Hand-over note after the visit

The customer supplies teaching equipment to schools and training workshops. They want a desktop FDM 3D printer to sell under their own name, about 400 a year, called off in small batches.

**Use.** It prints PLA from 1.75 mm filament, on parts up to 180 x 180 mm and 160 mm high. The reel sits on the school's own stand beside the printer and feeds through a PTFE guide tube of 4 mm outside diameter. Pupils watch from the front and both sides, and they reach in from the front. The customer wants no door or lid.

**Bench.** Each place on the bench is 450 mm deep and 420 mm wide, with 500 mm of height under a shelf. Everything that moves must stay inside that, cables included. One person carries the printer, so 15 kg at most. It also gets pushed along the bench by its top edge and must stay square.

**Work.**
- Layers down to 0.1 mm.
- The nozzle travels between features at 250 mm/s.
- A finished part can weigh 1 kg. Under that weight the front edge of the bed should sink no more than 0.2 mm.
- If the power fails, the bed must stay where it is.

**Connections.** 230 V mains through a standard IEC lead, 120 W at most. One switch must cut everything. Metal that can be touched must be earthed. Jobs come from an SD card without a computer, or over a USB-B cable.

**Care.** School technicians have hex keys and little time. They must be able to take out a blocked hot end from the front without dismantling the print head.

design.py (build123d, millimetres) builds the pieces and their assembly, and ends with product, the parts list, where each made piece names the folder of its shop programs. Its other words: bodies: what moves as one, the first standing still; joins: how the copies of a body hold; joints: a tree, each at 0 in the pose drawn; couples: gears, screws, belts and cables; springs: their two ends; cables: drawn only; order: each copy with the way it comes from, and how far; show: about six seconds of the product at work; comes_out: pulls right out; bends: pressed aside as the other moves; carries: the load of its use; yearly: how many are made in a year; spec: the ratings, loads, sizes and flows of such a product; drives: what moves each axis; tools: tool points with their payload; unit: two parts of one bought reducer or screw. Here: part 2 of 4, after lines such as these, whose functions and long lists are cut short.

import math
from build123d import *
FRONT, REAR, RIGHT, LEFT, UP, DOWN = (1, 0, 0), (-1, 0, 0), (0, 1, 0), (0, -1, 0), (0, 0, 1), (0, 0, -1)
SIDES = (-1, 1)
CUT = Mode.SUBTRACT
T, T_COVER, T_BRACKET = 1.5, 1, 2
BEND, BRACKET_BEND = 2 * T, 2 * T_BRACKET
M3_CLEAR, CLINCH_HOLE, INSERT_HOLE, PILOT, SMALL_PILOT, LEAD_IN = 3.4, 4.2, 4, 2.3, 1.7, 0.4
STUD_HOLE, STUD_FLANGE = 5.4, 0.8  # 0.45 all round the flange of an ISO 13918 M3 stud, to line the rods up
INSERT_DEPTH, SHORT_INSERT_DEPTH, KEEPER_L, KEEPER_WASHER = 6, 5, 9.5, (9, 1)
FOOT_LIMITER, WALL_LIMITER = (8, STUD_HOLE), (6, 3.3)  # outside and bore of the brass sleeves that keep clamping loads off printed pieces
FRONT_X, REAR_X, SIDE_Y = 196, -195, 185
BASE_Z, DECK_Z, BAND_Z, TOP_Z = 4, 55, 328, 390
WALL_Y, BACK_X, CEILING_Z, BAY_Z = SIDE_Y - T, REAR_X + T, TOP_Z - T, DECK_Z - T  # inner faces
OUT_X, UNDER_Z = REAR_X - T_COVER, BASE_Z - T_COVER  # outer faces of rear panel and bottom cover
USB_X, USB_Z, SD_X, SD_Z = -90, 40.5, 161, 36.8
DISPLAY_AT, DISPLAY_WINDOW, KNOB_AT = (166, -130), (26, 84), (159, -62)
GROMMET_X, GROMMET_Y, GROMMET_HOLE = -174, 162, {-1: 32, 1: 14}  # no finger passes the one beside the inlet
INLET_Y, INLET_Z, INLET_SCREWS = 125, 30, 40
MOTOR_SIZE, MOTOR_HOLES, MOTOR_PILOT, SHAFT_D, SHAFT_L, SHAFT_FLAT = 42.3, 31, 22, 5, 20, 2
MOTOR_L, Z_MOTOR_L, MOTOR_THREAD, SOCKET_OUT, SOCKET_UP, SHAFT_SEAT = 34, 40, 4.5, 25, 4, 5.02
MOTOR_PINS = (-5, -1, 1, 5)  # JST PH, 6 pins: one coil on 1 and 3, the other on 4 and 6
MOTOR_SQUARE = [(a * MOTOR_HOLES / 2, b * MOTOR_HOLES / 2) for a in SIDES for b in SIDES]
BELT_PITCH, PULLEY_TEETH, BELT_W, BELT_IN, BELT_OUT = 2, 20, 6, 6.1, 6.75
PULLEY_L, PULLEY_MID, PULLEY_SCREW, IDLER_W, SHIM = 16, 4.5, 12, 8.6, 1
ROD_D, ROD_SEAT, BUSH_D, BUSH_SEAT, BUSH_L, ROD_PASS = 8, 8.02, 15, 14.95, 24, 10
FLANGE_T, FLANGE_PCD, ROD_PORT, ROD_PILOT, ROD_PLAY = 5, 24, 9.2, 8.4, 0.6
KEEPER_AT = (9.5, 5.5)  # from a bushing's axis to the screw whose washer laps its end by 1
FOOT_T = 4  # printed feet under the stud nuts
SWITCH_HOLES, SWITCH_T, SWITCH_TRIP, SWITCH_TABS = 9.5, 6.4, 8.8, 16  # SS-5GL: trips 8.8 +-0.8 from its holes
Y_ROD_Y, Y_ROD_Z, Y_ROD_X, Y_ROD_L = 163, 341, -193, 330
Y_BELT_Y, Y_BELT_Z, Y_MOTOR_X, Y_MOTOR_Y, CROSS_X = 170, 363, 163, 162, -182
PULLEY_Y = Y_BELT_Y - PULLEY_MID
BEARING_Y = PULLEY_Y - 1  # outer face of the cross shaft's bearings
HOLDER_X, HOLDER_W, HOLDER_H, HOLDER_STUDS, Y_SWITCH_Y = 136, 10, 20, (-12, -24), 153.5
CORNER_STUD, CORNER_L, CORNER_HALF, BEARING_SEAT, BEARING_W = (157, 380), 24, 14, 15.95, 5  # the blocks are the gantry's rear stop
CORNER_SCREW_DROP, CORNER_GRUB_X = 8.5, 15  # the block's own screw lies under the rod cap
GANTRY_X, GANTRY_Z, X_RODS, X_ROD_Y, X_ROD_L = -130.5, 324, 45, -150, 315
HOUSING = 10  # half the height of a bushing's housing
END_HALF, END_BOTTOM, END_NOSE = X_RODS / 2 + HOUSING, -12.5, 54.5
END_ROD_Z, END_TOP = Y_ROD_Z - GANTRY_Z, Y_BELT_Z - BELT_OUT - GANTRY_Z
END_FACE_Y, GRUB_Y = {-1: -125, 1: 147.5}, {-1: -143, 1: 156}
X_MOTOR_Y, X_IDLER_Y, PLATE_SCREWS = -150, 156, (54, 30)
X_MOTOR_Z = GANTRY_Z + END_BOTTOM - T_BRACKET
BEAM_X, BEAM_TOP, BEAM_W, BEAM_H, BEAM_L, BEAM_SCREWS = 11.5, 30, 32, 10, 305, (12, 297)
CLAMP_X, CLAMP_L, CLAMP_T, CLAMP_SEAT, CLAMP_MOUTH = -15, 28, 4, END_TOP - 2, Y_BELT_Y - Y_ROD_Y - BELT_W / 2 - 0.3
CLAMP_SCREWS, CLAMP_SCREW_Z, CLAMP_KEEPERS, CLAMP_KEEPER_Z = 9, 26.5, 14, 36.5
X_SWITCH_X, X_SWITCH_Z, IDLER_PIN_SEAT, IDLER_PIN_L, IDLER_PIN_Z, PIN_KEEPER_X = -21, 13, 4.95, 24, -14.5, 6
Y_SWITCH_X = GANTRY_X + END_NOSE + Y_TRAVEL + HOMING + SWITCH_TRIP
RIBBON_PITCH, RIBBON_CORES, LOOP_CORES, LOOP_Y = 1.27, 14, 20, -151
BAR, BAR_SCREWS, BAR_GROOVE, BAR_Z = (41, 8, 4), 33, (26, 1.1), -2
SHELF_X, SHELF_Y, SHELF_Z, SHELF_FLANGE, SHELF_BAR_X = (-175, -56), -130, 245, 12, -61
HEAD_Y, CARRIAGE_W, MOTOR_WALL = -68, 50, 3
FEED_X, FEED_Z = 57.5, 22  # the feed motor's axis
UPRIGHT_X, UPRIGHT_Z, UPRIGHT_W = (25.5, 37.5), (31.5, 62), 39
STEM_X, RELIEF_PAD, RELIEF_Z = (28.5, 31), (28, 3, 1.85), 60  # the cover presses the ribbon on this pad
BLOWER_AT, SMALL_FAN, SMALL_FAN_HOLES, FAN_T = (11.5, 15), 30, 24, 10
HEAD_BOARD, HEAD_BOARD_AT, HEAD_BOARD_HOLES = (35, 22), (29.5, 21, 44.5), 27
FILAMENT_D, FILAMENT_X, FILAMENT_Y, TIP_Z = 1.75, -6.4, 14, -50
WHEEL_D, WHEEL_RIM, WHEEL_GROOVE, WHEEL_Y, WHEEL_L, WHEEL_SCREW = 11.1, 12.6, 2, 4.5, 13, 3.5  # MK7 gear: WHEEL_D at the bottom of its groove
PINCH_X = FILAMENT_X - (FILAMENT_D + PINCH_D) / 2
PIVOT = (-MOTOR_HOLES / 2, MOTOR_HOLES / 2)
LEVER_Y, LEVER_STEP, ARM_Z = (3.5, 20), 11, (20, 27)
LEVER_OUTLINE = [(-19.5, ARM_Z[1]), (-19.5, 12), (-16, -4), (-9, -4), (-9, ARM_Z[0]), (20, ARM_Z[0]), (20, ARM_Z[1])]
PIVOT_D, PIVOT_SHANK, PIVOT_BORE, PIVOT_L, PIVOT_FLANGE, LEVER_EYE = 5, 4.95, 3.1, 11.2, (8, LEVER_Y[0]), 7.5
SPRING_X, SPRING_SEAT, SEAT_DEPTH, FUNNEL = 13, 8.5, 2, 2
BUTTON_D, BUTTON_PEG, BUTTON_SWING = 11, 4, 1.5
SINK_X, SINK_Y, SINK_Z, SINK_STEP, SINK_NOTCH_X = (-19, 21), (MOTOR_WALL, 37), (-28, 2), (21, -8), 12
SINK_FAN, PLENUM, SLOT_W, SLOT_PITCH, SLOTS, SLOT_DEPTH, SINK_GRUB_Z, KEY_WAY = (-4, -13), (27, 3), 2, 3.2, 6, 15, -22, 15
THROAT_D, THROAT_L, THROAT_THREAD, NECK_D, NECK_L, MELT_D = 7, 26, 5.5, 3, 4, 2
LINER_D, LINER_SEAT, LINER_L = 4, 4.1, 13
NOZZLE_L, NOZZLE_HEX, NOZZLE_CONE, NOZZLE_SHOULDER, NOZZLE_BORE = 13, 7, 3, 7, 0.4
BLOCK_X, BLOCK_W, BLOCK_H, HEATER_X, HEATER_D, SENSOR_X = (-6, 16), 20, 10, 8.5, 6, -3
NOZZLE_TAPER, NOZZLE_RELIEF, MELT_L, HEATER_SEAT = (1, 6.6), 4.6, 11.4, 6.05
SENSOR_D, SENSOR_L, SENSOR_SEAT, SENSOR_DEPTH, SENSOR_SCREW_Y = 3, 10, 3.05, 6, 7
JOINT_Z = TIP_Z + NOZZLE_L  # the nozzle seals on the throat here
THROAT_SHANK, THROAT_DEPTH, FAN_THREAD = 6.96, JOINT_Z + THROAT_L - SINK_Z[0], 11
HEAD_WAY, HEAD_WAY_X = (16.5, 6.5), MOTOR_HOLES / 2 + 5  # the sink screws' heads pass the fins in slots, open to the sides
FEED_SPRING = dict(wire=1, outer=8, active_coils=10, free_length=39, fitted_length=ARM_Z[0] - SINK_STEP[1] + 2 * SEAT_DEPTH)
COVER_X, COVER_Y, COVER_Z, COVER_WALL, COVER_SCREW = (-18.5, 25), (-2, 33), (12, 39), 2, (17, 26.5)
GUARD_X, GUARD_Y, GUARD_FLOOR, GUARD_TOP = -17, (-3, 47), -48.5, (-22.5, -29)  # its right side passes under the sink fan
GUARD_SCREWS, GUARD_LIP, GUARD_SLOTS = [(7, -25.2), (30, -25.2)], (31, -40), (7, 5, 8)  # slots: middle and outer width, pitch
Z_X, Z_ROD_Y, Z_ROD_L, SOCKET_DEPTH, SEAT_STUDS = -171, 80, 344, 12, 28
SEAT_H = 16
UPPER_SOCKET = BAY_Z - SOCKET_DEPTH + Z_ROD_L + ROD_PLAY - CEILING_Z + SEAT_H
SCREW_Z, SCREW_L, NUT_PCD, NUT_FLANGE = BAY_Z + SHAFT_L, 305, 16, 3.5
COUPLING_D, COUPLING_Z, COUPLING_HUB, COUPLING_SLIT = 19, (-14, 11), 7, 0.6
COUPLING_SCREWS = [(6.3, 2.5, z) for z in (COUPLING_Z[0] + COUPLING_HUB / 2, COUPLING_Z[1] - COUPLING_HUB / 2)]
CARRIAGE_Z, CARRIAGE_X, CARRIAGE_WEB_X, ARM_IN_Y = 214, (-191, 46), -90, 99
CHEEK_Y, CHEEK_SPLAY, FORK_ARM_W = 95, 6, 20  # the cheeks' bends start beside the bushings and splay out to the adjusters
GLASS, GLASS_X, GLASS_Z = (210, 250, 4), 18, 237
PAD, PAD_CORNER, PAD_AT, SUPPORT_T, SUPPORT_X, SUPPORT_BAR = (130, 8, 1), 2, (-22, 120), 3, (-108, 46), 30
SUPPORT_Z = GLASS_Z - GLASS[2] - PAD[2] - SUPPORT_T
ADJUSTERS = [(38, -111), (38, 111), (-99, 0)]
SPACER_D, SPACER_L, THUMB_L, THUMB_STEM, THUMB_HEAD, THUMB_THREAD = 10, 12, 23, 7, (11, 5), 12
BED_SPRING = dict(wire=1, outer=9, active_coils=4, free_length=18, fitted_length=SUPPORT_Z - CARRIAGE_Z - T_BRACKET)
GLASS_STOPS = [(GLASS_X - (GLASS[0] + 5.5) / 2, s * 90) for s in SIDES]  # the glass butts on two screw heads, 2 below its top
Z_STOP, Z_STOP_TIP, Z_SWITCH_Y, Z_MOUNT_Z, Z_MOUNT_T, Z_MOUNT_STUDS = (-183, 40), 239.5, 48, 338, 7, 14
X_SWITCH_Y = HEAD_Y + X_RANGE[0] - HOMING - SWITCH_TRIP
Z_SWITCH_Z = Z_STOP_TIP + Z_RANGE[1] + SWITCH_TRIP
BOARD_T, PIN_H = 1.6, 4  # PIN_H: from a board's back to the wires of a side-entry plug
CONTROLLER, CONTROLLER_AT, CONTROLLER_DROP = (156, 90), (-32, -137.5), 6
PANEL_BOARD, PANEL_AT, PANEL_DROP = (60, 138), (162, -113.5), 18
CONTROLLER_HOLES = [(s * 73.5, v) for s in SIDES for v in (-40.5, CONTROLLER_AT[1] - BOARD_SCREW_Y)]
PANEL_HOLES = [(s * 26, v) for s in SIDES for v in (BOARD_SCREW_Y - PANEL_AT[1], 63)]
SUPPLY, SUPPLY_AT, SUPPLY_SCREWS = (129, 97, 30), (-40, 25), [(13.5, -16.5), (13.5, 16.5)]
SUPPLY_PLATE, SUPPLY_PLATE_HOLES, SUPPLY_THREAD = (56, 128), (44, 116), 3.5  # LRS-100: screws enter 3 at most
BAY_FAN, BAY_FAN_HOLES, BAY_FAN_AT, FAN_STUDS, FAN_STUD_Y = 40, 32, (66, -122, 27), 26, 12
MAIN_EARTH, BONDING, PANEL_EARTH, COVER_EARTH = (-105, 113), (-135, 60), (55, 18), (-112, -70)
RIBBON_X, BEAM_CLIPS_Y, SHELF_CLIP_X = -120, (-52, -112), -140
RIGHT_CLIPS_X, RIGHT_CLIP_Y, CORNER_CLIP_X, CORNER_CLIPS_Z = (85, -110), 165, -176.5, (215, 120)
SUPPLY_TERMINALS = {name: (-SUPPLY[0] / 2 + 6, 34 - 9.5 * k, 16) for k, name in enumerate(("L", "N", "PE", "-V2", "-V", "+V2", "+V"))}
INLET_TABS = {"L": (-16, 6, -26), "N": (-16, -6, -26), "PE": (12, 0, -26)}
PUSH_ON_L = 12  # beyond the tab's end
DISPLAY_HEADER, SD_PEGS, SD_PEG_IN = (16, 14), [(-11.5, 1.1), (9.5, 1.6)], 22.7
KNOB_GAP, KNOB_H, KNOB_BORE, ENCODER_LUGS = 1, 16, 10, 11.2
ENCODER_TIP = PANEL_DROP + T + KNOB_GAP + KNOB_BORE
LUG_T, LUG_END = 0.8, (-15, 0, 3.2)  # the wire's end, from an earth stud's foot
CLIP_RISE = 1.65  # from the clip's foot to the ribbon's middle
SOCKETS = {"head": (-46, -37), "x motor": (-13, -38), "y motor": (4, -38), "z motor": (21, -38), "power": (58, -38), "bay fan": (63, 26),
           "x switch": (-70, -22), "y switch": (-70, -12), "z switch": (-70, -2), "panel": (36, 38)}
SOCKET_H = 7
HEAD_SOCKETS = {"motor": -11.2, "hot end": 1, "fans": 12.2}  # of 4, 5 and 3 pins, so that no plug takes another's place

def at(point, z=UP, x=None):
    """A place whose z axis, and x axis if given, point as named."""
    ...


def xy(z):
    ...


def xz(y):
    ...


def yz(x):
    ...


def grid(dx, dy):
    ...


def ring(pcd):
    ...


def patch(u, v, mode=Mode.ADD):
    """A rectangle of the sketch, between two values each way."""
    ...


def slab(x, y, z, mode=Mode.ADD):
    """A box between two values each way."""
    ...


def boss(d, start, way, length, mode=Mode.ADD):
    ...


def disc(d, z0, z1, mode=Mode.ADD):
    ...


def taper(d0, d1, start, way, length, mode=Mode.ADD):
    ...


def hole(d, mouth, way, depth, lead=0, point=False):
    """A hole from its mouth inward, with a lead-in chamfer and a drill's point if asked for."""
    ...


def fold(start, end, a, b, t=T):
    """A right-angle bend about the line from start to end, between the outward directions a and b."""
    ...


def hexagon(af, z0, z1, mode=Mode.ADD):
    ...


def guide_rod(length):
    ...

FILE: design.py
def make_heat_sink():
    """Carries the throat; its fins lie flat, so that the air leaves sideways and misses the nozzle."""
    with BuildPart() as sink:
        slab(SINK_X, SINK_Y, SINK_Z)
        slab(SINK_X, (SINK_Y[0], SINK_STEP[0]), (SINK_STEP[1], SINK_Z[1]), CUT)
        slab((SINK_NOTCH_X, SINK_X[1]), SINK_Y, (SINK_STEP[1], SINK_Z[1]), CUT)  # passes under the Y motor
        with BuildSketch(xz(SINK_Y[1])):
            with Locations(SINK_FAN), GridLocations(0, SLOT_PITCH, 1, SLOTS):
                Rectangle(60, SLOT_W)
        extrude(amount=SLOT_DEPTH, mode=CUT)
        hole(PLENUM[0], (SINK_FAN[0], SINK_Y[1], SINK_FAN[1]), LEFT, PLENUM[1])  # opens the whole fan to the slots
        for k in SIDES:
            hole(M3_CLEAR, (k * MOTOR_HOLES / 2, SINK_Y[1], -MOTOR_HOLES / 2), LEFT, SINK_Y[1])
        with BuildSketch(xz(SINK_Y[1])):
            with Locations([(k * HEAD_WAY_X, -MOTOR_HOLES / 2) for k in SIDES]):
                SlotOverall(*HEAD_WAY)
        extrude(amount=SINK_Y[1] - SINK_STEP[0], mode=CUT)
        for x, z in grid(SMALL_FAN_HOLES, SMALL_FAN_HOLES):
            hole(3, (SINK_FAN[0] + x, SINK_Y[1], SINK_FAN[1] + z), LEFT, FAN_THREAD)  # M3
            hole(2.5, (SINK_FAN[0] + x, SINK_Y[1], SINK_FAN[1] + z), LEFT, FAN_THREAD + 1.5, point=True)
        hole(THROAT_D, (FILAMENT_X, FILAMENT_Y, SINK_Z[0]), UP, THROAT_DEPTH, LEAD_IN)
        hole(MELT_D, (FILAMENT_X, FILAMENT_Y, SINK_STEP[1]), DOWN, 5, FUNNEL)
        hole(SPRING_SEAT, (SPRING_X, FILAMENT_Y, SINK_STEP[1]), DOWN, SEAT_DEPTH)
        hole(3, (SINK_X[1], FILAMENT_Y, SINK_GRUB_Z), REAR, SINK_X[1] - FILAMENT_X)  # M3; a key from the front frees the hot end
        hole(M3_CLEAR, (SINK_X[1], FILAMENT_Y, SINK_GRUB_Z), REAR, KEY_WAY, point=True)
        for y, z in GUARD_SCREWS:
            hole(3, (SINK_X[1], y, z), REAR, 7)  # M3
            hole(2.5, (SINK_X[1], y, z), REAR, 8.5, point=True)
    return sink.part


def make_hot_end_guard():
    """Keeps hands off block and nozzle; it slides on from the front, under the wires, and the part fan blows through its slots."""
    t, x, rear, low = T_COVER, SINK_X[1] - T_COVER, GUARD_X + 2 * T_COVER, GUARD_FLOOR + 2 * T_COVER
    left, right = GUARD_Y
    across = (left + 3 * t, right - 3 * t)
    middle, outer, pitch = GUARD_SLOTS
    with BuildPart() as guard:
        with BuildSketch(yz(SINK_X[1])) as front:
            patch((left + 2 * t, right - 2 * t), (low, GUARD_TOP[0]))
            fillet(front.vertices().sort_by_distance((right - 2 * t, GUARD_TOP[0]))[0], 5)
            with Locations(GUARD_SCREWS):
                Circle(M3_CLEAR / 2, mode=CUT)
        extrude(amount=t)
        for way, y, top in ((LEFT, left, GUARD_TOP[0]), (RIGHT, right, GUARD_TOP[1])):
            inner = y - 2 * t * way[1]
            slab((GUARD_X, x), (y, y - t * way[1]), (low, top))
            fold((x, inner, low), (x, inner, top), FRONT, way, t)
        with BuildSketch(xy(GUARD_FLOOR)):
            patch((rear, x), across)
            patch((GUARD_X, rear), (across[0], GUARD_LIP[0] - t))
            patch((GUARD_X, FILAMENT_X + 4), (FILAMENT_Y - middle / 2, FILAMENT_Y + middle / 2), CUT)  # passes the nozzle
            for k in SIDES:
                patch((rear, FILAMENT_X + 4), (FILAMENT_Y + k * pitch - outer / 2, FILAMENT_Y + k * pitch + outer / 2), CUT)
        extrude(amount=t)
        fold((x, across[0], low), (x, across[1], low), FRONT, DOWN, t)
        fold((rear, GUARD_LIP[0], low), (rear, across[1], low), REAR, DOWN, t)
        slab((GUARD_X, GUARD_X + t), (GUARD_LIP[0], across[1]), (low, GUARD_LIP[1]))
    return guard.part


def lever_outline():
    with BuildSketch() as outline:
        Polygon(*LEVER_OUTLINE, align=None)
        fillet(outline.vertices(), 3.2)
    return outline.sketch


def make_feed_lever():
    """Pinches with 38 N; 25 N on the release button opens it."""
    with BuildPart() as lever:
        with BuildSketch(xz(LEVER_Y[1])):
            add(lever_outline())
        extrude(amount=LEVER_Y[1] - LEVER_Y[0])
        slab((-25, 25), (LEVER_STEP, LEVER_Y[1]), (-10, ARM_Z[0]), CUT)
        hole(PIVOT_D, (PIVOT[0], LEVER_STEP, PIVOT[1]), LEFT, LEVER_STEP, 0.3)
        hole(3, (PINCH_X, LEVER_STEP, 0), LEFT, LEVER_STEP)  # M3
        hole(LEVER_EYE, (FILAMENT_X, FILAMENT_Y, ARM_Z[1]), DOWN, ARM_Z[1])
        hole(SPRING_SEAT, (SPRING_X, FILAMENT_Y, ARM_Z[0]), UP, SEAT_DEPTH)
        hole(BUTTON_PEG, (SPRING_X, FILAMENT_Y, ARM_Z[0]), UP, ARM_Z[1] - ARM_Z[0])
    return lever.part


def make_release_button():
    """Stands on the lever's arm, flush with the cover's top."""
    with BuildPart() as button:
        disc(BUTTON_D, 0, COVER_Z[1] - ARM_Z[1])
        disc(BUTTON_PEG - 0.2, -4, 0)
        chamfer([button.edges().sort_by(Axis.Z)[k] for k in (0, -1)], LEAD_IN)
    return button.part


def make_pivot_bush():
    """Its foot passes the printed wall and is clamped on the motor's face."""
    with BuildPart() as bush:
        disc(PIVOT_SHANK, 0, PIVOT_L)
        chamfer(bush.edges().sort_by(Axis.Z)[-1], 0.3)
        disc(PIVOT_FLANGE[0], 0, PIVOT_FLANGE[1])
        disc(PIVOT_BORE, 0, PIVOT_L, CUT)
    return bush.part


def make_throat():
    """All-metal heat break: the nozzle seals on its end, and the liner stays in its cold shank."""
    with BuildPart() as throat:
        disc(6, 0, THROAT_THREAD)  # M6
        disc(NECK_D, THROAT_THREAD, THROAT_THREAD + NECK_L)
        disc(THROAT_SHANK, THROAT_THREAD + NECK_L, THROAT_L)
        chamfer(throat.edges().sort_by(Axis.Z)[0], 0.5)
        chamfer(throat.edges().sort_by(Axis.Z)[-1], LEAD_IN)
        disc(MELT_D, 0, THROAT_L, CUT)
        hole(LINER_SEAT, (0, 0, THROAT_L), DOWN, LINER_L)
    return throat.part


def make_heater_block():
    with BuildPart() as block:
        slab(BLOCK_X, (-BLOCK_W / 2, BLOCK_W / 2), (-BLOCK_H / 2, BLOCK_H / 2))
        disc(6, -BLOCK_H, BLOCK_H, CUT)  # M6
        hole(HEATER_SEAT, (HEATER_X, BLOCK_W / 2, 0), LEFT, BLOCK_W, 0.3)
        hole(3, (BLOCK_X[1], 0, 0), REAR, BLOCK_X[1] - HEATER_X)  # M3
        hole(SENSOR_SEAT, (SENSOR_X, BLOCK_W / 2, 0), LEFT, SENSOR_DEPTH, 0.3, point=True)
        hole(3, (SENSOR_X, SENSOR_SCREW_Y, -BLOCK_H / 2), UP, BLOCK_H / 2)  # M3
    return block.part


def tube(outer, inner, length):
    with BuildPart() as piece:
        disc(outer, 0, length)
        disc(inner, 0, length, CUT)
    return piece.part


def coil(spring):
    return tube(spring["outer"], spring["outer"] - 2 * spring["wire"], spring["fitted_length"])


def make_feed_spring():
    return coil(FEED_SPRING)


# ---------------------------------------------------------------- Z axis and bed

def rod_seat(upper):
    with BuildPart() as seat:
        with BuildSketch():
            SlotCenterToCenter(SEAT_STUDS, 14, rotation=90)
            with GridLocations(0, SEAT_STUDS, 1, 2):
                Circle(FOOT_LIMITER[0] / 2, mode=CUT)
        extrude(amount=FOOT_T)
        disc(16, 0, SEAT_H)
        if upper:
            hole(ROD_SEAT, (0, 0, SEAT_H), DOWN, UPPER_SOCKET, LEAD_IN, point=True)
            disc(5, 0, SEAT_H, CUT)
        else:
            hole(ROD_SEAT, (0, 0, 0), UP, SOCKET_DEPTH, LEAD_IN, point=True)
    return seat.part


def make_upper_rod_seat():
    return rod_seat(True)


def make_lower_rod_seat():
    return rod_seat(False)


def z_bushing_screws():
    return [(x, s * Z_ROD_Y + y) for s in SIDES for x, y in ring(FLANGE_PCD)]


def make_z_carriage():
    """A fork with its cheeks folded down, measured from the lead screw."""
    back, tip, web = CARRIAGE_X[0] + BRACKET_BEND - Z_X, CARRIAGE_X[1] - Z_X, CARRIAGE_WEB_X - Z_X
    y, z, cheek, splay = CHEEK_Y, -T_BRACKET, tip - back - 22, math.radians(CHEEK_SPLAY)
    at_web, at_tip = (y + (x - back) * math.tan(splay) for x in (web, tip))
    with BuildPart() as carriage:
        with BuildSketch() as plate:
            Polygon((back, -y), (tip, -at_tip), (tip, at_tip), (back, y), align=None)
            Polygon((web, FORK_ARM_W - at_web), (tip, FORK_ARM_W - at_tip), (tip, at_tip - FORK_ARM_W), (web, at_web - FORK_ARM_W), align=None, mode=CUT)
            fillet(plate.vertices().group_by(Axis.X)[1], 20)
            fillet(plate.vertices().group_by(Axis.X)[-1], 5)
            Circle(5.3, mode=CUT)
            with GridLocations(0, 2 * Z_ROD_Y, 1, 2):
                Circle(BUSH_D / 2 + 0.2, mode=CUT)
            for k in SIDES:  # the nut's screw holes are open to its bore
                SlotCenterToCenter(NUT_PCD, M3_CLEAR, rotation=45 * k, mode=CUT)
            with Locations(*z_bushing_screws(), *[(x - Z_X, v) for x, v in ADJUSTERS]):
                Circle(M3_CLEAR / 2, mode=CUT)
            with Locations((Z_STOP[0] - Z_X, Z_STOP[1])):
                Circle(1.5, mode=CUT)  # M3
        extrude(amount=T_BRACKET)
        fold((back, -y, z), (back, y, z), REAR, UP, T_BRACKET)
        slab((back - BRACKET_BEND, back - T_BRACKET), (-y, y), (-16, z))
        for s in SIDES:
            root, along, out = Vector(back, s * y, z), Vector(math.cos(splay), s * math.sin(splay)), Vector(-math.sin(splay), s * math.cos(splay))
            fold(root, root + along * cheek, out, UP, T_BRACKET)
            with BuildSketch(Plane(root + out * T_BRACKET, along, out * -s)):  # level at the rear, to clear the deck over the whole travel
                Polygon((0, 0), (0, -33), (79, -33), (cheek, -7), (cheek, 0), align=None)
            extrude(amount=T_BRACKET, dir=out)
    return carriage.part


def make_bed_support():  # open to the front, so that the glass stays clear
    with BuildPart() as support:
        with BuildSketch() as plate:
            patch(SUPPORT_X, (-GLASS[1] / 2, GLASS[1] / 2))
            patch((SUPPORT_X[0] + SUPPORT_BAR, SUPPORT_X[1]), (-ARM_IN_Y, ARM_IN_Y), CUT)
            fillet(plate.vertices().group_by(Axis.X)[1], 40)
            fillet(plate.vertices().group_by(Axis.X)[0] + plate.vertices().group_by(Axis.X)[-1], 4)
            with Locations(GLASS_STOPS):
                Circle(1.5, mode=CUT)  # M3
        extrude(amount=SUPPORT_T)
        for x, y in ADJUSTERS:
            hole(M3_CLEAR, (x, y, SUPPORT_T), DOWN, SUPPORT_T, lead=1.66)  # ISO 10642 M3
    return support.part


def make_glass_pad():
    with BuildPart() as pad:
        with BuildSketch():
            RectangleRounded(*PAD[:2], PAD_CORNER)
        extrude(amount=PAD[2])
    return pad.part


def make_bed_spring():
    return coil(BED_SPRING)


def make_adjuster_spacer():
    with BuildPart() as spacer:
        disc(SPACER_D, 0, SPACER_L)
        chamfer(spacer.edges().sort_by(Axis.Z)[-1], 0.5)
        disc(M3_CLEAR, 0, SPACER_L, CUT)
    return spacer.part


def make_thumb_nut():
    with BuildPart() as nut:
        disc(THUMB_HEAD[0], 0, THUMB_HEAD[1])  # knurled
        chamfer(nut.edges().filter_by(GeomType.CIRCLE), 0.5)
        disc(THUMB_STEM, 0, THUMB_L)
        chamfer(nut.edges().sort_by(Axis.Z)[-1], 0.5)
        hole(3, (0, 0, THUMB_L), DOWN, THUMB_THREAD)  # M3
        hole(2.5, (0, 0, THUMB_L), DOWN, THUMB_THREAD + 2, point=True)
    return nut.part


def make_z_switch_mount():
    drop = Z_SWITCH_Z - Z_MOUNT_Z
    with BuildPart() as mount:
        with BuildSketch(Plane.YZ) as plate:
            patch((-14, 14), (drop - 6, 7))
            fillet(plate.vertices(), 3)
            with GridLocations(Z_MOUNT_STUDS, 0, 2, 1):
                Circle(FOOT_LIMITER[0] / 2, mode=CUT)
        extrude(amount=FOOT_T)
        slab((0, Z_MOUNT_T), (-10, 10), (drop - 6, drop + 3))
        for k in SIDES:
            hole(SMALL_PILOT, (0, k * SWITCH_HOLES / 2, drop), FRONT, Z_MOUNT_T)
    return mount.part


# ---------------------------------------------------------------- boards

def board(size, holes, d):
    with BuildPart() as laminate:
        with BuildSketch():
            Rectangle(*size)
            with Locations(holes):
                Circle(d / 2, mode=CUT)
        extrude(amount=BOARD_T)
    return laminate.part


def make_controller():
    return board(CONTROLLER, CONTROLLER_HOLES, 3.2)


def make_panel_board():
    with BuildPart() as panel:
        add(board(PANEL_BOARD, PANEL_HOLES, 3.2))
        with BuildSketch():  # the encoder's mounting lugs and the SD socket's pegs
            with Locations(Vector(KNOB_AT) - Vector(PANEL_AT)), GridLocations(0, ENCODER_LUGS, 1, 2):
                SlotOverall(2.8, 1.5)
            for x, d in SD_PEGS:
                with Locations((SD_X - PANEL_AT[0] + x, SD_PEG_IN - PANEL_BOARD[1] / 2)):
                    Circle(d / 2)
        extrude(amount=BOARD_T, mode=CUT)
    return panel.part


def make_head_board():
    return board(HEAD_BOARD, [(k * HEAD_BOARD_HOLES / 2, 0) for k in SIDES], 2.2)


# ---------------------------------------------------------------- bought units

def make_stator(length):
    """NEMA 17: face on z = 0, shaft toward +z, socket toward +x."""
    with BuildPart() as stator:
        for z0, z1, corner in ((-length, -length + 9, 4), (-length + 9, -8, 6), (-8, 0, 4)):
            with BuildSketch(xy(z0)) as section:
                Rectangle(MOTOR_SIZE, MOTOR_SIZE)
                chamfer(section.vertices(), corner)
            extrude(amount=z1 - z0)
        disc(MOTOR_PILOT, 0, 2)
        chamfer(stator.edges().sort_by(Axis.Z)[-1], LEAD_IN)
        socket = SOCKET_UP - length
        slab((20, SOCKET_OUT), (-8, 8), (socket - 3, socket + 3))
        slab((SOCKET_OUT - 4, SOCKET_OUT), (-6.9, 6.9), (socket - 2.25, socket + 2.25), CUT)
        disc(26, -length + 8, -7, CUT)
        disc(SHAFT_D + 0.06, -length, 2, CUT)
        disc(9, -length, -length + 2, CUT)
        for x, y in MOTOR_SQUARE:
            hole(3, (x, y, 0), DOWN, MOTOR_THREAD)
            hole(6.2, (x, y, -length), UP, 2)
            boss(5.2, (x, y, -length + 0.3), UP, 2)
            with Locations((x, y, -length)):
                Box(3.2, 0.8, 3, mode=CUT)
                Box(0.8, 3.2, 3, mode=CUT)
    return stator.part


def make_rotor(length):
    with BuildPart() as rotor:
        disc(SHAFT_D, -length + 1.5, SHAFT_L)
        chamfer(rotor.edges().sort_by(Axis.Z)[-1], 0.3)
        disc(25.6, -length + 8.1, -7.1)
        slab((SHAFT_FLAT, SHAFT_D), (-SHAFT_D, SHAFT_D), (4, SHAFT_L), CUT)
    return rotor.part


def make_motor_plug():  # JST PHR-6
    with BuildPart() as plug:
        slab((-4, 2), (-6.92, 6.92), (-2.27, 2.27))  # friction lock, 0.04 tight
        slab((0.8, 2), (-7.6, 7.6), (-2, 2))
    return plug.part


def pulley_teeth(z0, z1):
    with BuildSketch(xy(z0)) as section:
        Circle(BELT_IN)
        with PolarLocations(BELT_IN - 0.2, PULLEY_TEETH):
            Circle(0.57, mode=CUT)
    extrude(section.sketch, z1 - z0)


def make_pulley():
    with BuildPart() as pulley:
        disc(16, 0, 1)
        pulley_teeth(1, 2 * PULLEY_MID - 1)
        disc(16, 2 * PULLEY_MID - 1, PULLEY_L)
        disc(SHAFT_D, 0, PULLEY_L, CUT)
        hole(3, (0, 0, PULLEY_SCREW), FRONT, 8)
    return pulley.part


def make_idler():
    with BuildPart() as idler:
        pulley_teeth(-3.5, 3.5)
        disc(18, -IDLER_W / 2, -3.5)
        disc(18, 3.5, IDLER_W / 2)
        disc(7.56, -5, 5, CUT)
        disc(9.06, -2.05, 2.05, CUT)
        for k in SIDES:
            hole(10, (0, 0, k * IDLER_W / 2), (0, 0, -k), 0.3)
    return idler.part


def make_idler_sleeve():
    with BuildPart() as sleeve:
        disc(7.5, -IDLER_W / 2, IDLER_W / 2)
        disc(9, -2, 2)
        disc(5, -IDLER_W / 2, IDLER_W / 2, CUT)
    return sleeve.part


def make_belt(centres):  # the back of the belt; its teeth are left off
    with BuildPart() as belt:
        with BuildSketch():
            SlotCenterToCenter(centres, 2 * BELT_OUT)
            SlotCenterToCenter(centres, 2 * BELT_IN, mode=CUT)
        extrude(amount=BELT_W / 2, both=True)
    return belt.part


def make_bushing():  # LM8UU
    with BuildPart() as bushing:
        disc(BUSH_D, 0, BUSH_L)
        chamfer(bushing.edges().filter_by(GeomType.CIRCLE), 0.3)
        for z in (3.3, BUSH_L - 4.4):
            disc(BUSH_D, z, z + 1.1, CUT)
            disc(14.3, z, z + 1.1)
        disc(ROD_D + 0.04, 0, BUSH_L, CUT)
    return bushing.part


def make_flanged_bushing():  # LMK8LUU; its counterbores are left off
    with BuildPart() as bushing:
        with BuildSketch():
            Rectangle(25, 25)
            Circle(16, mode=Mode.INTERSECT)
            with Locations(ring(FLANGE_PCD)):
                Circle(M3_CLEAR / 2, mode=CUT)
        extrude(amount=-FLANGE_T)
        disc(BUSH_D, 0, 40)
        chamfer(bushing.edges().sort_by(Axis.Z)[-1], LEAD_IN)
        disc(ROD_D + 0.04, -FLANGE_T, 40, CUT)
    return bushing.part


def make_lead_screw():  # Tr8x2, drawn plain
    return guide_rod(SCREW_L)


def make_coupling():  # its helical cut is drawn as slots
    low, high = COUPLING_Z
    pitch, across, slit = (high - low - 2 * COUPLING_HUB) / 4, (-COUPLING_D, COUPLING_D), (-COUPLING_SLIT / 2, COUPLING_SLIT / 2)
    with BuildPart() as coupling:
        disc(COUPLING_D, low, high)
        chamfer(coupling.edges().filter_by(GeomType.CIRCLE), 0.5)
        hole(SHAFT_SEAT, (0, 0, low), UP, -low, 0.3)
        hole(ROD_SEAT, (0, 0, high), DOWN, high, 0.3)
        for k in range(5):
            with Locations(Pos(0, 0, low + COUPLING_HUB + k * pitch) * Rot(0, 0, 180 * k)):
                slab((-5.5, COUPLING_D), across, slit, CUT)
        for x, y, z in COUPLING_SCREWS:
            slab((0, COUPLING_D), slit, (z - COUPLING_HUB / 2, z + COUPLING_HUB / 2), CUT)
            hole(4.8, (x, y, z), RIGHT, COUPLING_D)
            hole(2.7, (x, y, z), LEFT, y)
            hole(2.5, (x, 0, z), LEFT, COUPLING_D)  # M2.5
    return coupling.part


def make_lead_nut():
    with BuildPart() as nut:
        disc(22, -NUT_FLANGE, 0)
        disc(10.2, -5, 10)
        disc(ROD_D + 0.06, -5, 10, CUT)
        for x, y in ring(NUT_PCD):
            hole(3, (x, y, 0), DOWN, NUT_FLANGE)
    return nut.part


def make_outer_ring(outer, inner, width):
    with BuildPart() as outer_ring:
        disc(outer, 0, width)
        chamfer(outer_ring.edges().filter_by(GeomType.CIRCLE), 0.3)
        disc(inner, 0, width, CUT)
    return outer_ring.part


def make_switch():
    with BuildPart() as switch:
        slab((-9.9, 9.9), (-2.9, 7.3), (0, SWITCH_T))
        with GridLocations(SWITCH_TABS / 2, 0, 3, 1):
            slab((-0.3, 0.3), (-6, -2.9), (1.7, 4.7))
        add(make_switch_lever(), mode=CUT)
        for k in SIDES:
            hole(2.4, (k * SWITCH_HOLES / 2, 0, 0), UP, SWITCH_T)
    return switch.part


def make_switch_lever():
    with BuildPart() as lever:
        with BuildSketch(xy(1.4)):
            Polygon((-8.3, 2), (-5, 2), (-5, 2.3), (-8, 2.3), (-8, 8.2), (10, 11), (10, 11.3), (-8.3, 8.45), align=None)
        extrude(amount=3.6)
    return lever.part


def make_fan(size, holes):
    with BuildPart() as fan:
        with BuildSketch():
            RectangleRounded(size, size, 3)
            Circle(size / 2 - 1, mode=CUT)
            with Locations(grid(holes, holes)):
                Circle(1.6, mode=CUT)
        extrude(amount=FAN_T)
        disc(size / 2, 0, FAN_T - 1)
        with PolarLocations(0, 4):
            slab((0, size / 2 - 0.5), (-0.8, 0.8), (0, 1.2))
        with Locations((0, 0, 5.2)), PolarLocations(size / 3, 7):
            Box(size / 4 - 1, 7, 0.7, rotation=(50, 0, 0))
    return fan.part


def make_blower():
    with BuildPart() as blower:
        with BuildSketch():
            RectangleRounded(SMALL_FAN, SMALL_FAN, 1)
            with Locations([(-SMALL_FAN_HOLES / 2, k * SMALL_FAN_HOLES / 2) for k in SIDES]):
                Circle(1.2, mode=CUT)
        extrude(amount=-FAN_T)
        disc(26, -9, -1, CUT)
        slab((0, SMALL_FAN / 2), (-12.5, 12.5), (-9, -1), CUT)
        disc(20, -FAN_T, -9, CUT)
        disc(12, -8, -1)
        with PolarLocations(0, 15):
            slab((8, 11.5), (-0.3, 0.3), (-8, -1))
    return blower.part


def make_drive_wheel():  # its groove is hobbed; the teeth are left off
    with BuildPart() as wheel:
        disc(WHEEL_RIM, 0, WHEEL_L)
        chamfer(wheel.edges().filter_by(GeomType.CIRCLE), 0.3)
        with Locations((0, 0, FILAMENT_Y - WHEEL_Y)):
            Torus(WHEEL_D / 2 + WHEEL_GROOVE, WHEEL_GROOVE, mode=CUT)
        hole(SHAFT_SEAT, (0, 0, 0), UP, WHEEL_L, 0.3)
        hole(3, (0, 0, WHEEL_SCREW), FRONT, WHEEL_D)  # M3
    return wheel.part


def make_nozzle():  # MK8 pattern: M6, 13 long
    with BuildPart() as nozzle:
        taper(*NOZZLE_TAPER, (0, 0, 0), UP, NOZZLE_CONE)
        hexagon(NOZZLE_HEX, NOZZLE_CONE, NOZZLE_SHOULDER)
        disc(NOZZLE_RELIEF, NOZZLE_SHOULDER, NOZZLE_SHOULDER + 1.5)
        disc(6, NOZZLE_SHOULDER + 1.5, NOZZLE_L)
        chamfer(nozzle.edges().sort_by(Axis.Z)[-1], 0.5)
        hole(MELT_D, (0, 0, NOZZLE_L), DOWN, MELT_L, point=True)
        disc(NOZZLE_BORE, 0, NOZZLE_CONE, CUT)
    return nozzle.part


def make_liner():
    with BuildPart() as liner:
        disc(LINER_D, 0, LINER_L)
        hole(MELT_D, (0, 0, LINER_L), DOWN, LINER_L, 0.5)
    return liner.part


def make_heater():
    with BuildPart() as heater:
        disc(HEATER_D, -BLOCK_W / 2, BLOCK_W / 2)
        chamfer(heater.edges().sort_by(Axis.Z)[0], 0.3)
    return heater.part


def make_thermistor():
    with BuildPart() as thermistor:
        disc(SENSOR_D, -SENSOR_DEPTH, SENSOR_L - SENSOR_DEPTH)
        chamfer(thermistor.edges().sort_by(Axis.Z)[0], 0.3)
    return thermistor.part


def make_glass():
    with BuildPart() as glass:
        with BuildSketch():
            RectangleRounded(*GLASS[:2], 2)
        extrude(amount=-GLASS[2])
        chamfer(glass.edges().filter_by(Plane.XY), 0.4)
    return glass.part


def make_glass_clip():
    stack = GLASS_Z - SUPPORT_Z
    with BuildPart() as clip:
        slab((-7, 7), (-7, 0.8), (-0.4, stack + 0.4))
        fillet(clip.edges().filter_by(Axis.X).group_by(Axis.Y)[-1], 0.7)
        slab((-7, 7), (-7, 0.4), (0, stack), CUT)
    return clip.part


def make_supply():
    x, y, z = SUPPLY[0] / 2, SUPPLY[1] / 2, SUPPLY[2]
    with BuildPart() as supply:
        slab((-x, x), (-y, y), (0, z))
        slab((-x, -x + 14), (-y + 1.5, y), (6, z), CUT)
        slab((-x + 1, -x + 13), (-29, 40), (6, 21))
        with Locations(list(SUPPLY_TERMINALS.values())):
            slab((-6, 5), (-4, 4), (-2, 6), CUT)
            disc(6, -2, 0)
        with BuildSketch(xy(z)):
            with Locations((8, 0)), GridLocations(8, 28, 12, 3):
                Rectangle(3, 22)
        extrude(amount=-1, mode=CUT)
        for u, v in SUPPLY_SCREWS:
            hole(3, (u, v, 0), UP, SUPPLY_THREAD)
    return supply.part


def make_inlet():
    """IEC 60320 C14 with fuse drawer and rocker; the panel's face is z = 0."""
    with BuildPart() as inlet:
        with BuildSketch() as flange:
            Polygon((-29, -16), (0, -26), (29, -16), (29, 16), (0, 26), (-29, 16), align=None)
            fillet(flange.vertices(), 6)
        extrude(amount=2.5)
        slab((-23.5, 23.5), (-13.5, 13.5), (-18, 3))
        with BuildSketch(xy(3)) as mouth:
            patch((5, 21.5), (-12, 12))
            chamfer(mouth.vertices().group_by(Axis.X)[-1], 4.5)
        extrude(amount=-17, mode=CUT)
        with Locations((11, -7), (11, 7), (15, 0)):
            slab((-2, 2), (-1, 1), (-14, -1))
        slab((-6, 2.5), (-12, 12), (3, 3.8))
        with BuildSketch(yz(-21.5)):
            Polygon((-9, 3), (9, 3), (9, 8), (0, 5), (-9, 4.5), align=None)
        extrude(amount=12)
        with Locations(list(INLET_TABS.values())):
            slab((-2.4, 2.4), (-0.4, 0.4), (0, 8))
        for k in SIDES:
            hole(M3_CLEAR, (0, k * INLET_SCREWS / 2, 2.5), DOWN, 2.5, lead=1.66)
    return inlet.part


def make_display():
    top = PANEL_DROP - 0.6
    with BuildPart() as display:
        slab((-18, 18), (-48, 48), (12, top - 2))
        slab((-15.5, 15.5), (-45, 45), (top - 2, top))
        with Locations(DISPLAY_HEADER):
            slab((-1.25, 1.25), (-10, 10), (0, 12))
        for x, y in ((16, -14), (16, 45), (-16, -14), (-16, 45)):
            boss(3.5, (x, y, 0), UP, 12)
    return display.part


def make_encoder():
    with BuildPart() as encoder:
        slab((-6, 6), (-6, 6), (0, 6.5))
        disc(7, 6.5, 13.5)
        disc(6.06, 2, 13.5, CUT)
        disc(9.06, 1.95, 4.05, CUT)
    return encoder.part


def make_encoder_shaft():
    with BuildPart() as shaft:
        disc(6, 2, ENCODER_TIP)
        disc(9, 2, 4)
        slab((1.5, 3), (-3, 3), (ENCODER_TIP - KNOB_BORE, ENCODER_TIP), CUT)
    return shaft.part


def make_knob():
    with BuildPart() as knob:
        disc(30, 0, 2)
        taper(30, 25, (0, 0, 2), UP, 2)
        with BuildSketch(xy(4)):
            Circle(12.5)
            with PolarLocations(14.5, 12):
                Circle(3, mode=CUT)
        extrude(amount=KNOB_H - 4.5)
        disc(21.5, KNOB_H - 1, KNOB_H, CUT)
        with BuildSketch():  # 6 mm D shaft
            Circle(3)
            patch((1.5, 3), (-3, 3), CUT)
        extrude(amount=KNOB_BORE, mode=CUT)
    return knob.part


def make_pin(d, length, lead=0.3):
    with BuildPart() as pin:
        disc(d, 0, length)
        chamfer(pin.edges().filter_by(GeomType.CIRCLE), lead)
    return pin.part


def make_grommet(d):
    with BuildPart() as grommet:
        disc(d + 4, -2, T + 2)
        fillet(grommet.edges().filter_by(GeomType.CIRCLE), 1)
        disc(d + 4, 0, T, CUT)
        disc(d, 0, T)
        disc(d - 3, -2, T + 2, CUT)
    return grommet.part


def make_relief_pad():  # as squeezed from 3
    with BuildPart() as pad:
        Box(*RELIEF_PAD, align=(Align.CENTER, Align.CENTER, Align.MIN))
    return pad.part


def make_push_on():  # for a 4.8 x 0.8 tab, IEC 61210; the tab's end is z = 0
    with BuildPart() as push_on:
        slab((-3.8, 3.8), (-2.3, 2.3), (-3, 7.5))
        disc(4.4, -PUSH_ON_L, -3)
        slab((-2.4, 2.4), (-0.38, 0.38), (0, 7.5), CUT)
    return push_on.part


def make_ribbon_clip(opening):
    half = opening / 2
    with BuildPart() as clip:
        slab((-half - 2, half + 2), (-6, 6), (0, 1))
        slab((-half - 2, half + 2), (-3.5, 3.5), (1, 5.6))
        fillet(clip.edges().filter_by(Axis.Y).group_by(Axis.Z)[-1], 1)
        slab((-half, half), (-3.5, 3.5), (1, 4.3), CUT)
        slab((-half + 1, half - 1), (-0.6, 0.6), (1 + RIBBON_PITCH, 4.3))  # this rib presses on the ribbon
    return clip.part


def make_ring_lug():
    with BuildPart() as lug:
        disc(8, 0, LUG_T)
        slab((-9, 0), (-2, 2), (0, LUG_T))
        boss(4.4, (-8, 0, 2.4), REAR, 7)
        disc(4.3, 0, LUG_T, CUT)
    return lug.part


def make_foot():
    with BuildPart() as foot:
        taper(20, 17.6, (0, 0, 0), DOWN, UNDER_Z)
    return foot.part


# ---------------------------------------------------------------- fasteners

def shank(d, length):
    disc(d, 0.12 * d - length, 0)
    taper(d, 0.76 * d, (0, 0, 0.12 * d - length), DOWN, 0.12 * d)


def make_cap_screw(d, length):  # ISO 4762
    head, key = {2: (3.8, 1.5), 2.5: (4.5, 2), 3: (5.5, 2.5), 5: (8.5, 4)}[d]
    with BuildPart() as screw:
        disc(head, 0, d)
        chamfer(screw.edges().sort_by(Axis.Z)[-1], d / 10)
        hexagon(key, 0.45 * d, d, CUT)
        shank(d, length)
    return screw.part


def make_button_screw(length):  # ISO 7380 M3
    with BuildPart() as screw:
        with BuildSketch(Plane.XZ):
            with BuildLine():
                Polyline((1.2, 1.65), (0, 1.65), (0, 0), (2.85, 0), (2.85, 0.25))
                RadiusArc((2.85, 0.25), (1.2, 1.65), -3.2)
            make_face()
        revolve(axis=Axis.Z)
        hexagon(2, 0.66, 1.65, CUT)
        shank(3, length)
    return screw.part


def make_countersunk_screw(length):  # ISO 10642 M3
    with BuildPart() as screw:
        taper(6.72, 3, (0, 0, 0), DOWN, 1.86)
        shank(3, length)
        hexagon(2, -1.3, 0, CUT)
    return screw.part


def make_set_screw(length):  # ISO 4026 M3
    with BuildPart() as screw:
        shank(3, length)
        hexagon(1.5, -1.5, 0, CUT)
    return screw.part


def make_tapping_screw(d, length):
    with BuildPart() as screw:
        disc(1.9 * d, 0, 0.83 * d)
        fillet(screw.edges().sort_by(Axis.Z)[-1], 0.35 * d)
        with PolarLocations(0, 2, angular_range=180):
            slab((-d / 2, d / 2), (-0.12 * d, 0.12 * d), (0.38 * d, d), CUT)
        disc(d, 0.8 * d - length, 0)
        taper(d, 0.2 * d, (0, 0, 0.8 * d - length), DOWN, 0.8 * d)
    return screw.part


def make_keeper():  # ISO 10510: a tapping screw with its captive washer
    d, t = KEEPER_WASHER
    with BuildPart() as keeper:
        add(Pos(0, 0, t) * make_tapping_screw(2.9, KEEPER_L))
        disc(d, 0, t)
    return keeper.part


def make_nut(d, af, height, collar=0):  # ISO 4032; ISO 10511 with its collar
    with BuildPart() as nut:
        disc(af / math.cos(math.radians(30)) + 0.1, 0, height)
        chamfer(nut.edges().filter_by(GeomType.CIRCLE), 0.07 * af)
        hexagon(af, 0, height, Mode.INTERSECT)
        if collar:
            taper(0.94 * af, 0.8 * af, (0, 0, height), UP, collar)
        disc(d, 0, height + collar, CUT)
    return nut.part

def make_flange_nut():  # DIN 6923 M3
    with BuildPart() as nut:
        disc(8, 0, 0.8)
        hexagon(5.5, 0.8, 3.7)
        disc(3, 0, 3.7, CUT)
    return nut.part


def make_clinch_nut():
    with BuildPart() as nut:
        disc(6.3, 0, 1.5)
        disc(CLINCH_HOLE, -0.9, 0)
        disc(3, -0.9, 1.5, CUT)
    return nut.part


def make_insert(d, length):
    with BuildPart() as insert:
        disc(d + 1, -length, 0)
        disc(d, -length, 0, CUT)
    return insert.part


def make_weld_stud(d, length):  # ISO 13918 PT
    with BuildPart() as stud:
        disc(d, 0, length)
        chamfer(stud.edges().sort_by(Axis.Z)[-1], 0.3)
        disc(d + 1.5, 0, STUD_FLANGE)
    return stud.part


def make_weld_bush(length):  # ISO 13918 IT, M3
    with BuildPart() as bush:
        disc(6, 0, length)
        disc(7.5, 0, STUD_FLANGE)
        hole(3, (0, 0, length), DOWN, 5.3)
    return bush.part


# ---------------------------------------------------------------- places

GANTRY = Pos(GANTRY_X, 0, GANTRY_Z)
HEAD = GANTRY * Pos(0, HEAD_Y, 0)
FEEDER = HEAD * Pos(FEED_X, 0, FEED_Z)
HOT_END = FEEDER * Pos(FILAMENT_X, FILAMENT_Y, JOINT_Z)
Y_MOTOR = at((Y_MOTOR_X, Y_MOTOR_Y, Y_BELT_Z), RIGHT, REAR)
X_MOTOR = at((GANTRY_X, X_MOTOR_Y, X_MOTOR_Z), UP, REAR)
FEED_MOTOR = FEEDER * at((0, 0, 0), RIGHT, DOWN)
Z_MOTOR = Pos(Z_X, 0, BAY_Z)
MOTOR_PLUGS = [m * Pos(SOCKET_OUT, 0, SOCKET_UP - length) for m, length in ((Y_MOTOR, MOTOR_L), (X_MOTOR, MOTOR_L), (FEED_MOTOR, MOTOR_L), (Z_MOTOR, Z_MOTOR_L))]
PULLEYS = [at((Y_MOTOR_X, PULLEY_Y, Y_BELT_Z), RIGHT, REAR), at((GANTRY_X, X_MOTOR_Y, GANTRY_Z + PULLEY_MID), DOWN, REAR),
           *[at((CROSS_X, s * PULLEY_Y, Y_BELT_Z), (0, s, 0), FRONT) for s in SIDES]]
IDLERS = [at((Y_MOTOR_X, -Y_BELT_Y, Y_BELT_Z), LEFT), GANTRY * Pos(0, X_IDLER_Y, 0)]
CROSS_BEARINGS = [at((CROSS_X, s * BEARING_Y, Y_BELT_Z), (0, -s, 0)) for s in SIDES]
Y_CLAMPS = [GANTRY * at((CLAMP_X, s * Y_ROD_Y, 0), UP, (s, 0, 0)) for s in SIDES]
RIBBON_CLAMPS = [GANTRY * at((-END_HALF, LOOP_Y, BAR_Z), REAR, RIGHT), at((SHELF_BAR_X, LOOP_Y, SHELF_Z), UP, RIGHT)]
CORNER_SCREWS = [at((BACK_X, s * Y_ROD_Y, Y_ROD_Z - CORNER_SCREW_DROP), REAR) for s in SIDES]
CORNER_GRUBS = [at((BACK_X + CORNER_GRUB_X, s * (Y_ROD_Y - CORNER_HALF), Y_ROD_Z), (0, -s, 0)) for s in SIDES]
ROD_GRUBS = [GANTRY * at((k * END_HALF, GRUB_Y[s], 0), (k, 0, 0)) for s in SIDES for k in SIDES]
GANTRY_INSERTS = [  # with the thickness that each screw clamps: motor plate, beam, belt clamps, ribbon clamp
    *[(GANTRY * at((x, X_MOTOR_Y + y, END_BOTTOM), DOWN), T_BRACKET) for x, y in grid(*PLATE_SCREWS)],
    *[(GANTRY * Pos(BEAM_X + x, y, BEAM_TOP - T), T) for y, x in grid(*BEAM_SCREWS[::-1])],
    *[(p * at((k * CLAMP_SCREWS / 2, HOUSING, CLAMP_SCREW_Z), RIGHT), CLAMP_T) for p in Y_CLAMPS for k in SIDES],
    *[(RIBBON_CLAMPS[0] * Pos(k * BAR_SCREWS / 2, 0, 0), BAR[2]) for k in SIDES]]
KEEPERS = [*[GANTRY * at((x, s * (Y_ROD_Y + KEEPER_AT[1]), END_ROD_Z + KEEPER_AT[0]), way)
             for s, nose in ((-1, END_HALF), (1, END_NOSE)) for x, way in ((-END_HALF, REAR), (nose, FRONT))],
           GANTRY * at((PIN_KEEPER_X, X_IDLER_Y, IDLER_PIN_Z), DOWN),
           *[HEAD * at((k * (X_RODS / 2 - KEEPER_AT[0]), CARRIAGE_W, -KEEPER_AT[1]), RIGHT) for k in SIDES],
           *[p * at((k * CLAMP_KEEPERS / 2, CLAMP_MOUTH, CLAMP_KEEPER_Z), LEFT) for p in Y_CLAMPS for k in SIDES]]
SWITCHES = [at((Y_SWITCH_X, Y_SWITCH_Y, Y_ROD_Z + HOLDER_H / 2), UP, RIGHT), GANTRY * Pos(X_SWITCH_X, X_SWITCH_Y, X_SWITCH_Z),
            at((BACK_X + Z_MOUNT_T, Z_SWITCH_Y, Z_SWITCH_Z), FRONT, LEFT)]
PINCH = FEEDER * at((PINCH_X, FILAMENT_Y - 2, 0), RIGHT)
HEAD_FAN = FEEDER * at((SINK_FAN[0], SINK_Y[1], SINK_FAN[1]), RIGHT, FRONT)
BLOWER = HEAD * Pos(*BLOWER_AT, -HOUSING)
HEAD_PCB = HEAD * at(HEAD_BOARD_AT, FRONT, RIGHT)
CARRIAGE = Pos(Z_X, 0, CARRIAGE_Z)
MAIN_PCB = at((*CONTROLLER_AT, BAY_Z - CONTROLLER_DROP), DOWN, FRONT)
PANEL_PCB = Pos(*PANEL_AT, BAY_Z - PANEL_DROP - BOARD_T)
BASE_FAN = at(BAY_FAN_AT, REAR, LEFT)  # blows along the row of drivers
INLET = at((OUT_X, INLET_Y, INLET_Z), REAR, LEFT)
POWER_PLATE = at((*SUPPLY_AT, BAY_Z - CONTROLLER_DROP), DOWN, LEFT)
POWER = POWER_PLATE * Pos(0, 0, T_BRACKET)
EARTHS = [at((*MAIN_EARTH, BAY_Z), DOWN, REAR), at((REAR_X, *PANEL_EARTH), FRONT, LEFT), Pos(*COVER_EARTH, BASE_Z), at((*BONDING, BAY_Z), DOWN, LEFT)]
EARTH_LUGS = [*EARTHS[:3], *[EARTHS[3] * Pos(0, 0, k * LUG_T) * Rot(0, 0, -90 * k) for k in range(3)]]
FILAMENT_L = COVER_Z[1] - JOINT_Z

# ---------------------------------------------------------------- cables

def point(place, x=0, y=0, z=0):
    return (place * Pos(x, y, z)).position


def cable(d, colour, *points):
    return {"d": d, "finish": f"{colour} plastic", "through": [[body, Vector(p), Vector(way).normalized()] for body, p, way in points]}


def socket(name, pin=0):
    """A cable's end in a socket of the controller; pin counts from the middle of its row."""
    u, v = SOCKETS[name]
    return "frame", point(MAIN_PCB, u + 2.5 * pin, v, BOARD_T + SOCKET_H), UP


def below(name, pin, way, drop=16):
    """Where a cable that runs level turns up into its socket."""
    return "frame", socket(name, pin)[1] + (Vector(DOWN) - Vector(way)) * drop, way


def core(stations, k):
    """The points of one core, k pitches beside the ribbon's middle."""
    return [(body, Vector(p) + Vector(across) / Vector(across).cross(Vector(way).normalized()).length * k * RIBBON_PITCH, way) for body, p, way, across in stations]


def crease(body, start, way, onward, lift):
    """Three stations of a loose 45 degree fold, which turns the ribbon over and through a right angle."""
    line, out, r = (Vector(way) + Vector(onward)).normalized(), (Vector(way) - Vector(onward)).normalized(), abs(lift) / 2
    rise = Vector(0, 0, lift) + line * math.pi * r
    return [(body, start, way, line), (body, Vector(start) + rise / 2 + out * r, line + Vector(0, 0, lift).normalized(), line), (body, Vector(start) + rise, onward, line)]


LEADS_X = GANTRY_X + END_HALF + 3  # between carriage and heat sink
RAINBOW = ["#7a4526", "#d3322a", "#ef7d22", "#efd335", "#1f9152", "#2758b0", "#f2f2f2"]
RED, DARK, BLUE, BROWN, GREEN_YELLOW, GREY = "#c8281e", "#151515", "#2758b0", "#7a4526", "#8fb82b", "#9a9a9a"
ON_BEAM, UNDER_RIM, ON_PANEL = GANTRY_Z + BEAM_TOP + CLIP_RISE, CEILING_Z - CLIP_RISE, WALL_Y - T - CLIP_RISE
ON_END, ON_SHELF, UNDER_SHELF = GANTRY_X - END_HALF - RIBBON_PITCH / 2, SHELF_Z + RIBBON_PITCH / 2, SHELF_Z - T_COVER - CLIP_RISE
HEAD_SHIFT = (LOOP_CORES - RIBBON_CORES) / 2  # the head's cores lie inboard in the loop, those of X motor and X switch outboard
HEAD_CORES_Y = LOOP_Y + HEAD_SHIFT * RIBBON_PITCH
# Stations of the ribbon: body, middle, direction, and the way across it
HEAD_LOOP = [
    ("head", (-93, -47, 398), (-0.1, 0, 1), (0.4, 0.9, 0)),
    ("head", (-107, -48, 416), (-0.75, 0, 0.65), (0.5, 0.65, 0.55)),
    ("head", (-131, -56, 431), (-0.9, -0.35, 0.15), (-0.25, 0.9, 0.35)),
    ("gantry", (-149, -62, 410), DOWN, (-0.8, 0.6, 0)),
    ("gantry", (-140, -46, 382), (0.35, 0.85, -0.4), (-0.93, 0.38, 0)),
    ("gantry", (RIBBON_X, 0, ON_BEAM + 14), RIGHT, REAR),
    ("gantry", (RIBBON_X, 7, ON_BEAM + 7), DOWN, REAR),
    ("gantry", (RIBBON_X, 0, ON_BEAM), LEFT, REAR),
    ("gantry", (RIBBON_X, BEAM_CLIPS_Y[1] - 8, ON_BEAM), LEFT, REAR),
]
END_RUN = [  # from the beam over the motor end and down its rear face
    *crease("gantry", (RIBBON_X, HEAD_CORES_Y + 4.4, ON_BEAM + 1.2), LEFT, REAR, 4),
    ("gantry", (ON_END + 6, HEAD_CORES_Y, ON_BEAM + 5.2), REAR, LEFT),
    ("gantry", (ON_END, HEAD_CORES_Y, ON_BEAM - 0.8), DOWN, LEFT),
]
X_LEADS = [  # from the X motor's plug round the ribbon clamp and across the head's cores
    ("gantry", (-161.5, X_MOTOR_Y, 285), UP, RIGHT),
    ("gantry", (-161.5, -139, 298), (0, 1, 1), (0, 1, -1)),
    ("gantry", (ON_END - 1.4, -127.6, 314), UP, RIGHT),
    ("gantry", (ON_END - 1.4, -127.6, 326), UP, RIGHT),
    ("gantry", (ON_END - 1.4, -133.5, 332), LEFT, UP),
    ("gantry", (ON_END - 1.4, -152.7, 332), LEFT, UP),
]
GANTRY_LOOP = [  # 180 hang free between the two clamps; then back under the shelf and down the rear corner
    ("gantry", (ON_END, LOOP_Y, GANTRY_Z + BAR_Z + BAR[1] / 2), DOWN, LEFT),
    ("gantry", (ON_END, LOOP_Y, GANTRY_Z + BAR_Z - BAR[1] / 2), DOWN, LEFT),
    ("gantry", (-172, LOOP_Y, 294), (-0.5, 0, -0.9), LEFT),
    ("gantry", (-180, LOOP_Y, 270), DOWN, LEFT),
    ("gantry", (-150, LOOP_Y, ON_SHELF), FRONT, LEFT),
    ("frame", (SHELF_BAR_X - BAR[1] / 2, LOOP_Y, ON_SHELF), FRONT, LEFT),
    ("frame", (SHELF_X[1] + 1, LOOP_Y, ON_SHELF), FRONT, LEFT),
    ("frame", (SHELF_X[1] + 5, LOOP_Y, ON_SHELF - 4), DOWN, LEFT),
    ("frame", (SHELF_X[1] + 1, LOOP_Y, ON_SHELF - 8), REAR, LEFT),
    ("frame", (SHELF_CLIP_X + 10, LOOP_Y, UNDER_SHELF), REAR, LEFT),
    *crease("frame", (CORNER_CLIP_X + 4.4, LOOP_Y, UNDER_SHELF), REAR, LEFT, -4),
    ("frame", (CORNER_CLIP_X, 5 - ON_PANEL, UNDER_SHELF - 4), LEFT, REAR),
    ("frame", (CORNER_CLIP_X, -ON_PANEL, UNDER_SHELF - 9), DOWN, REAR),
    ("frame", (CORNER_CLIP_X, -ON_PANEL, CORNER_CLIPS_Z[1] - 10), DOWN, REAR),
    ("frame", (GROMMET_X, -GROMMET_Y, 60), DOWN, RIGHT),
    ("frame", (GROMMET_X, -GROMMET_Y, 42), DOWN, RIGHT),
    ("frame", (-150, -156, 16), FRONT, RIGHT),
]
RIGHT_RUN = [  # eight wires side by side: under the right rim, down the rear corner, across the bay
    ("frame", (RIGHT_CLIPS_X[0] + 10, RIGHT_CLIP_Y, UNDER_RIM), REAR, RIGHT),
    ("frame", (RIGHT_CLIPS_X[1] - 10, RIGHT_CLIP_Y, UNDER_RIM), REAR, RIGHT),
    ("frame", (-164, 180, 368), DOWN, REAR),
    ("frame", (CORNER_CLIP_X, ON_PANEL, 260), DOWN, REAR),
    ("frame", (CORNER_CLIP_X, ON_PANEL, CORNER_CLIPS_Z[1] - 10), DOWN, REAR),
    ("frame", (GROMMET_X, GROMMET_Y, 62), DOWN, REAR),
    ("frame", (GROMMET_X, GROMMET_Y, 46), DOWN, REAR),
    ("frame", (-150, GROMMET_Y, 16), FRONT, DOWN),
    ("frame", (-116, 130, 16), LEFT, DOWN),
    ("frame", (-116, 60, 16), LEFT, DOWN),
    ("frame", (-116, -5, 34), LEFT, DOWN),
]


def head_ribbon(k):
    pin = k - (RIBBON_CORES - 1) / 2
    start = [("head", point(HEAD_PCB, 2 * pin, v, PIN_H), UP) for v in (HEAD_BOARD[1] / 2, UPRIGHT_Z[1] - HEAD_BOARD_AT[2])]
    return cable(RIBBON_PITCH, RAINBOW[(k + 4) % len(RAINBOW)], *start, *core(HEAD_LOOP + END_RUN, pin), *core(GANTRY_LOOP, pin - HEAD_SHIFT),
                 below("head", -pin, RIGHT), socket("head", -pin))


def gantry_lead(k, colour, start, *end):
    """One of the six cores that are slit off the ribbon at the motor end, k pitches from the middle of the X motor's four."""
    return cable(RIBBON_PITCH, colour, *start, *core(X_LEADS[-1:], k), *core(GANTRY_LOOP, k + RIBBON_CORES / 2 - HEAD_SHIFT + 2), *end)


def head_lead(u, colour, *points):
    """From a pin on the head board's lower edge down behind the heat sink."""
    pin = point(HEAD_PCB, u, -HEAD_BOARD[1] / 2, PIN_H)
    return cable(1.2, colour, ("head", pin, DOWN), ("head", (LEADS_X, pin.Y, 338), DOWN), *[("head", p, way) for p, way in points])


def tab(k, side):
    """A home switch's outer tabs: -1 is common, 1 normally closed."""
    return point(SWITCHES[k], side * SWITCH_TABS / 2, -5, 4.7)


def inlet_lead(name):
    return "frame", point(INLET, *INLET_TABS[name]) + Vector(FRONT) * PUSH_ON_L, FRONT


def lug(k):
    return point(EARTH_LUGS[k], *LUG_END)


def terminal(name):
    return point(POWER, *SUPPLY_TERMINALS[name])


PAIR, FOUR = ((-0.5, RED), (0.5, DARK)), list(zip((-1.5, -0.5, 0.5, 1.5), MOTOR_PINS, (RED, BLUE, "#1f9152", DARK)))
CABLES = [
    *[head_ribbon(k) for k in range(RIBBON_CORES)],
    # On the head: feed motor, heater, thermistor, part fan, sink fan
    *[head_lead(HEAD_SOCKETS["motor"] + 2 * k, c, ((LEADS_X, -58 + 2 * k, 330), DOWN), ((LEADS_X, -69, 318 - 1.3 * k), LEFT), ((-73 + 2 * k, -91, 310), LEFT),
                (point(MOTOR_PLUGS[2], 2, -pin), UP)) for k, pin, c in FOUR],
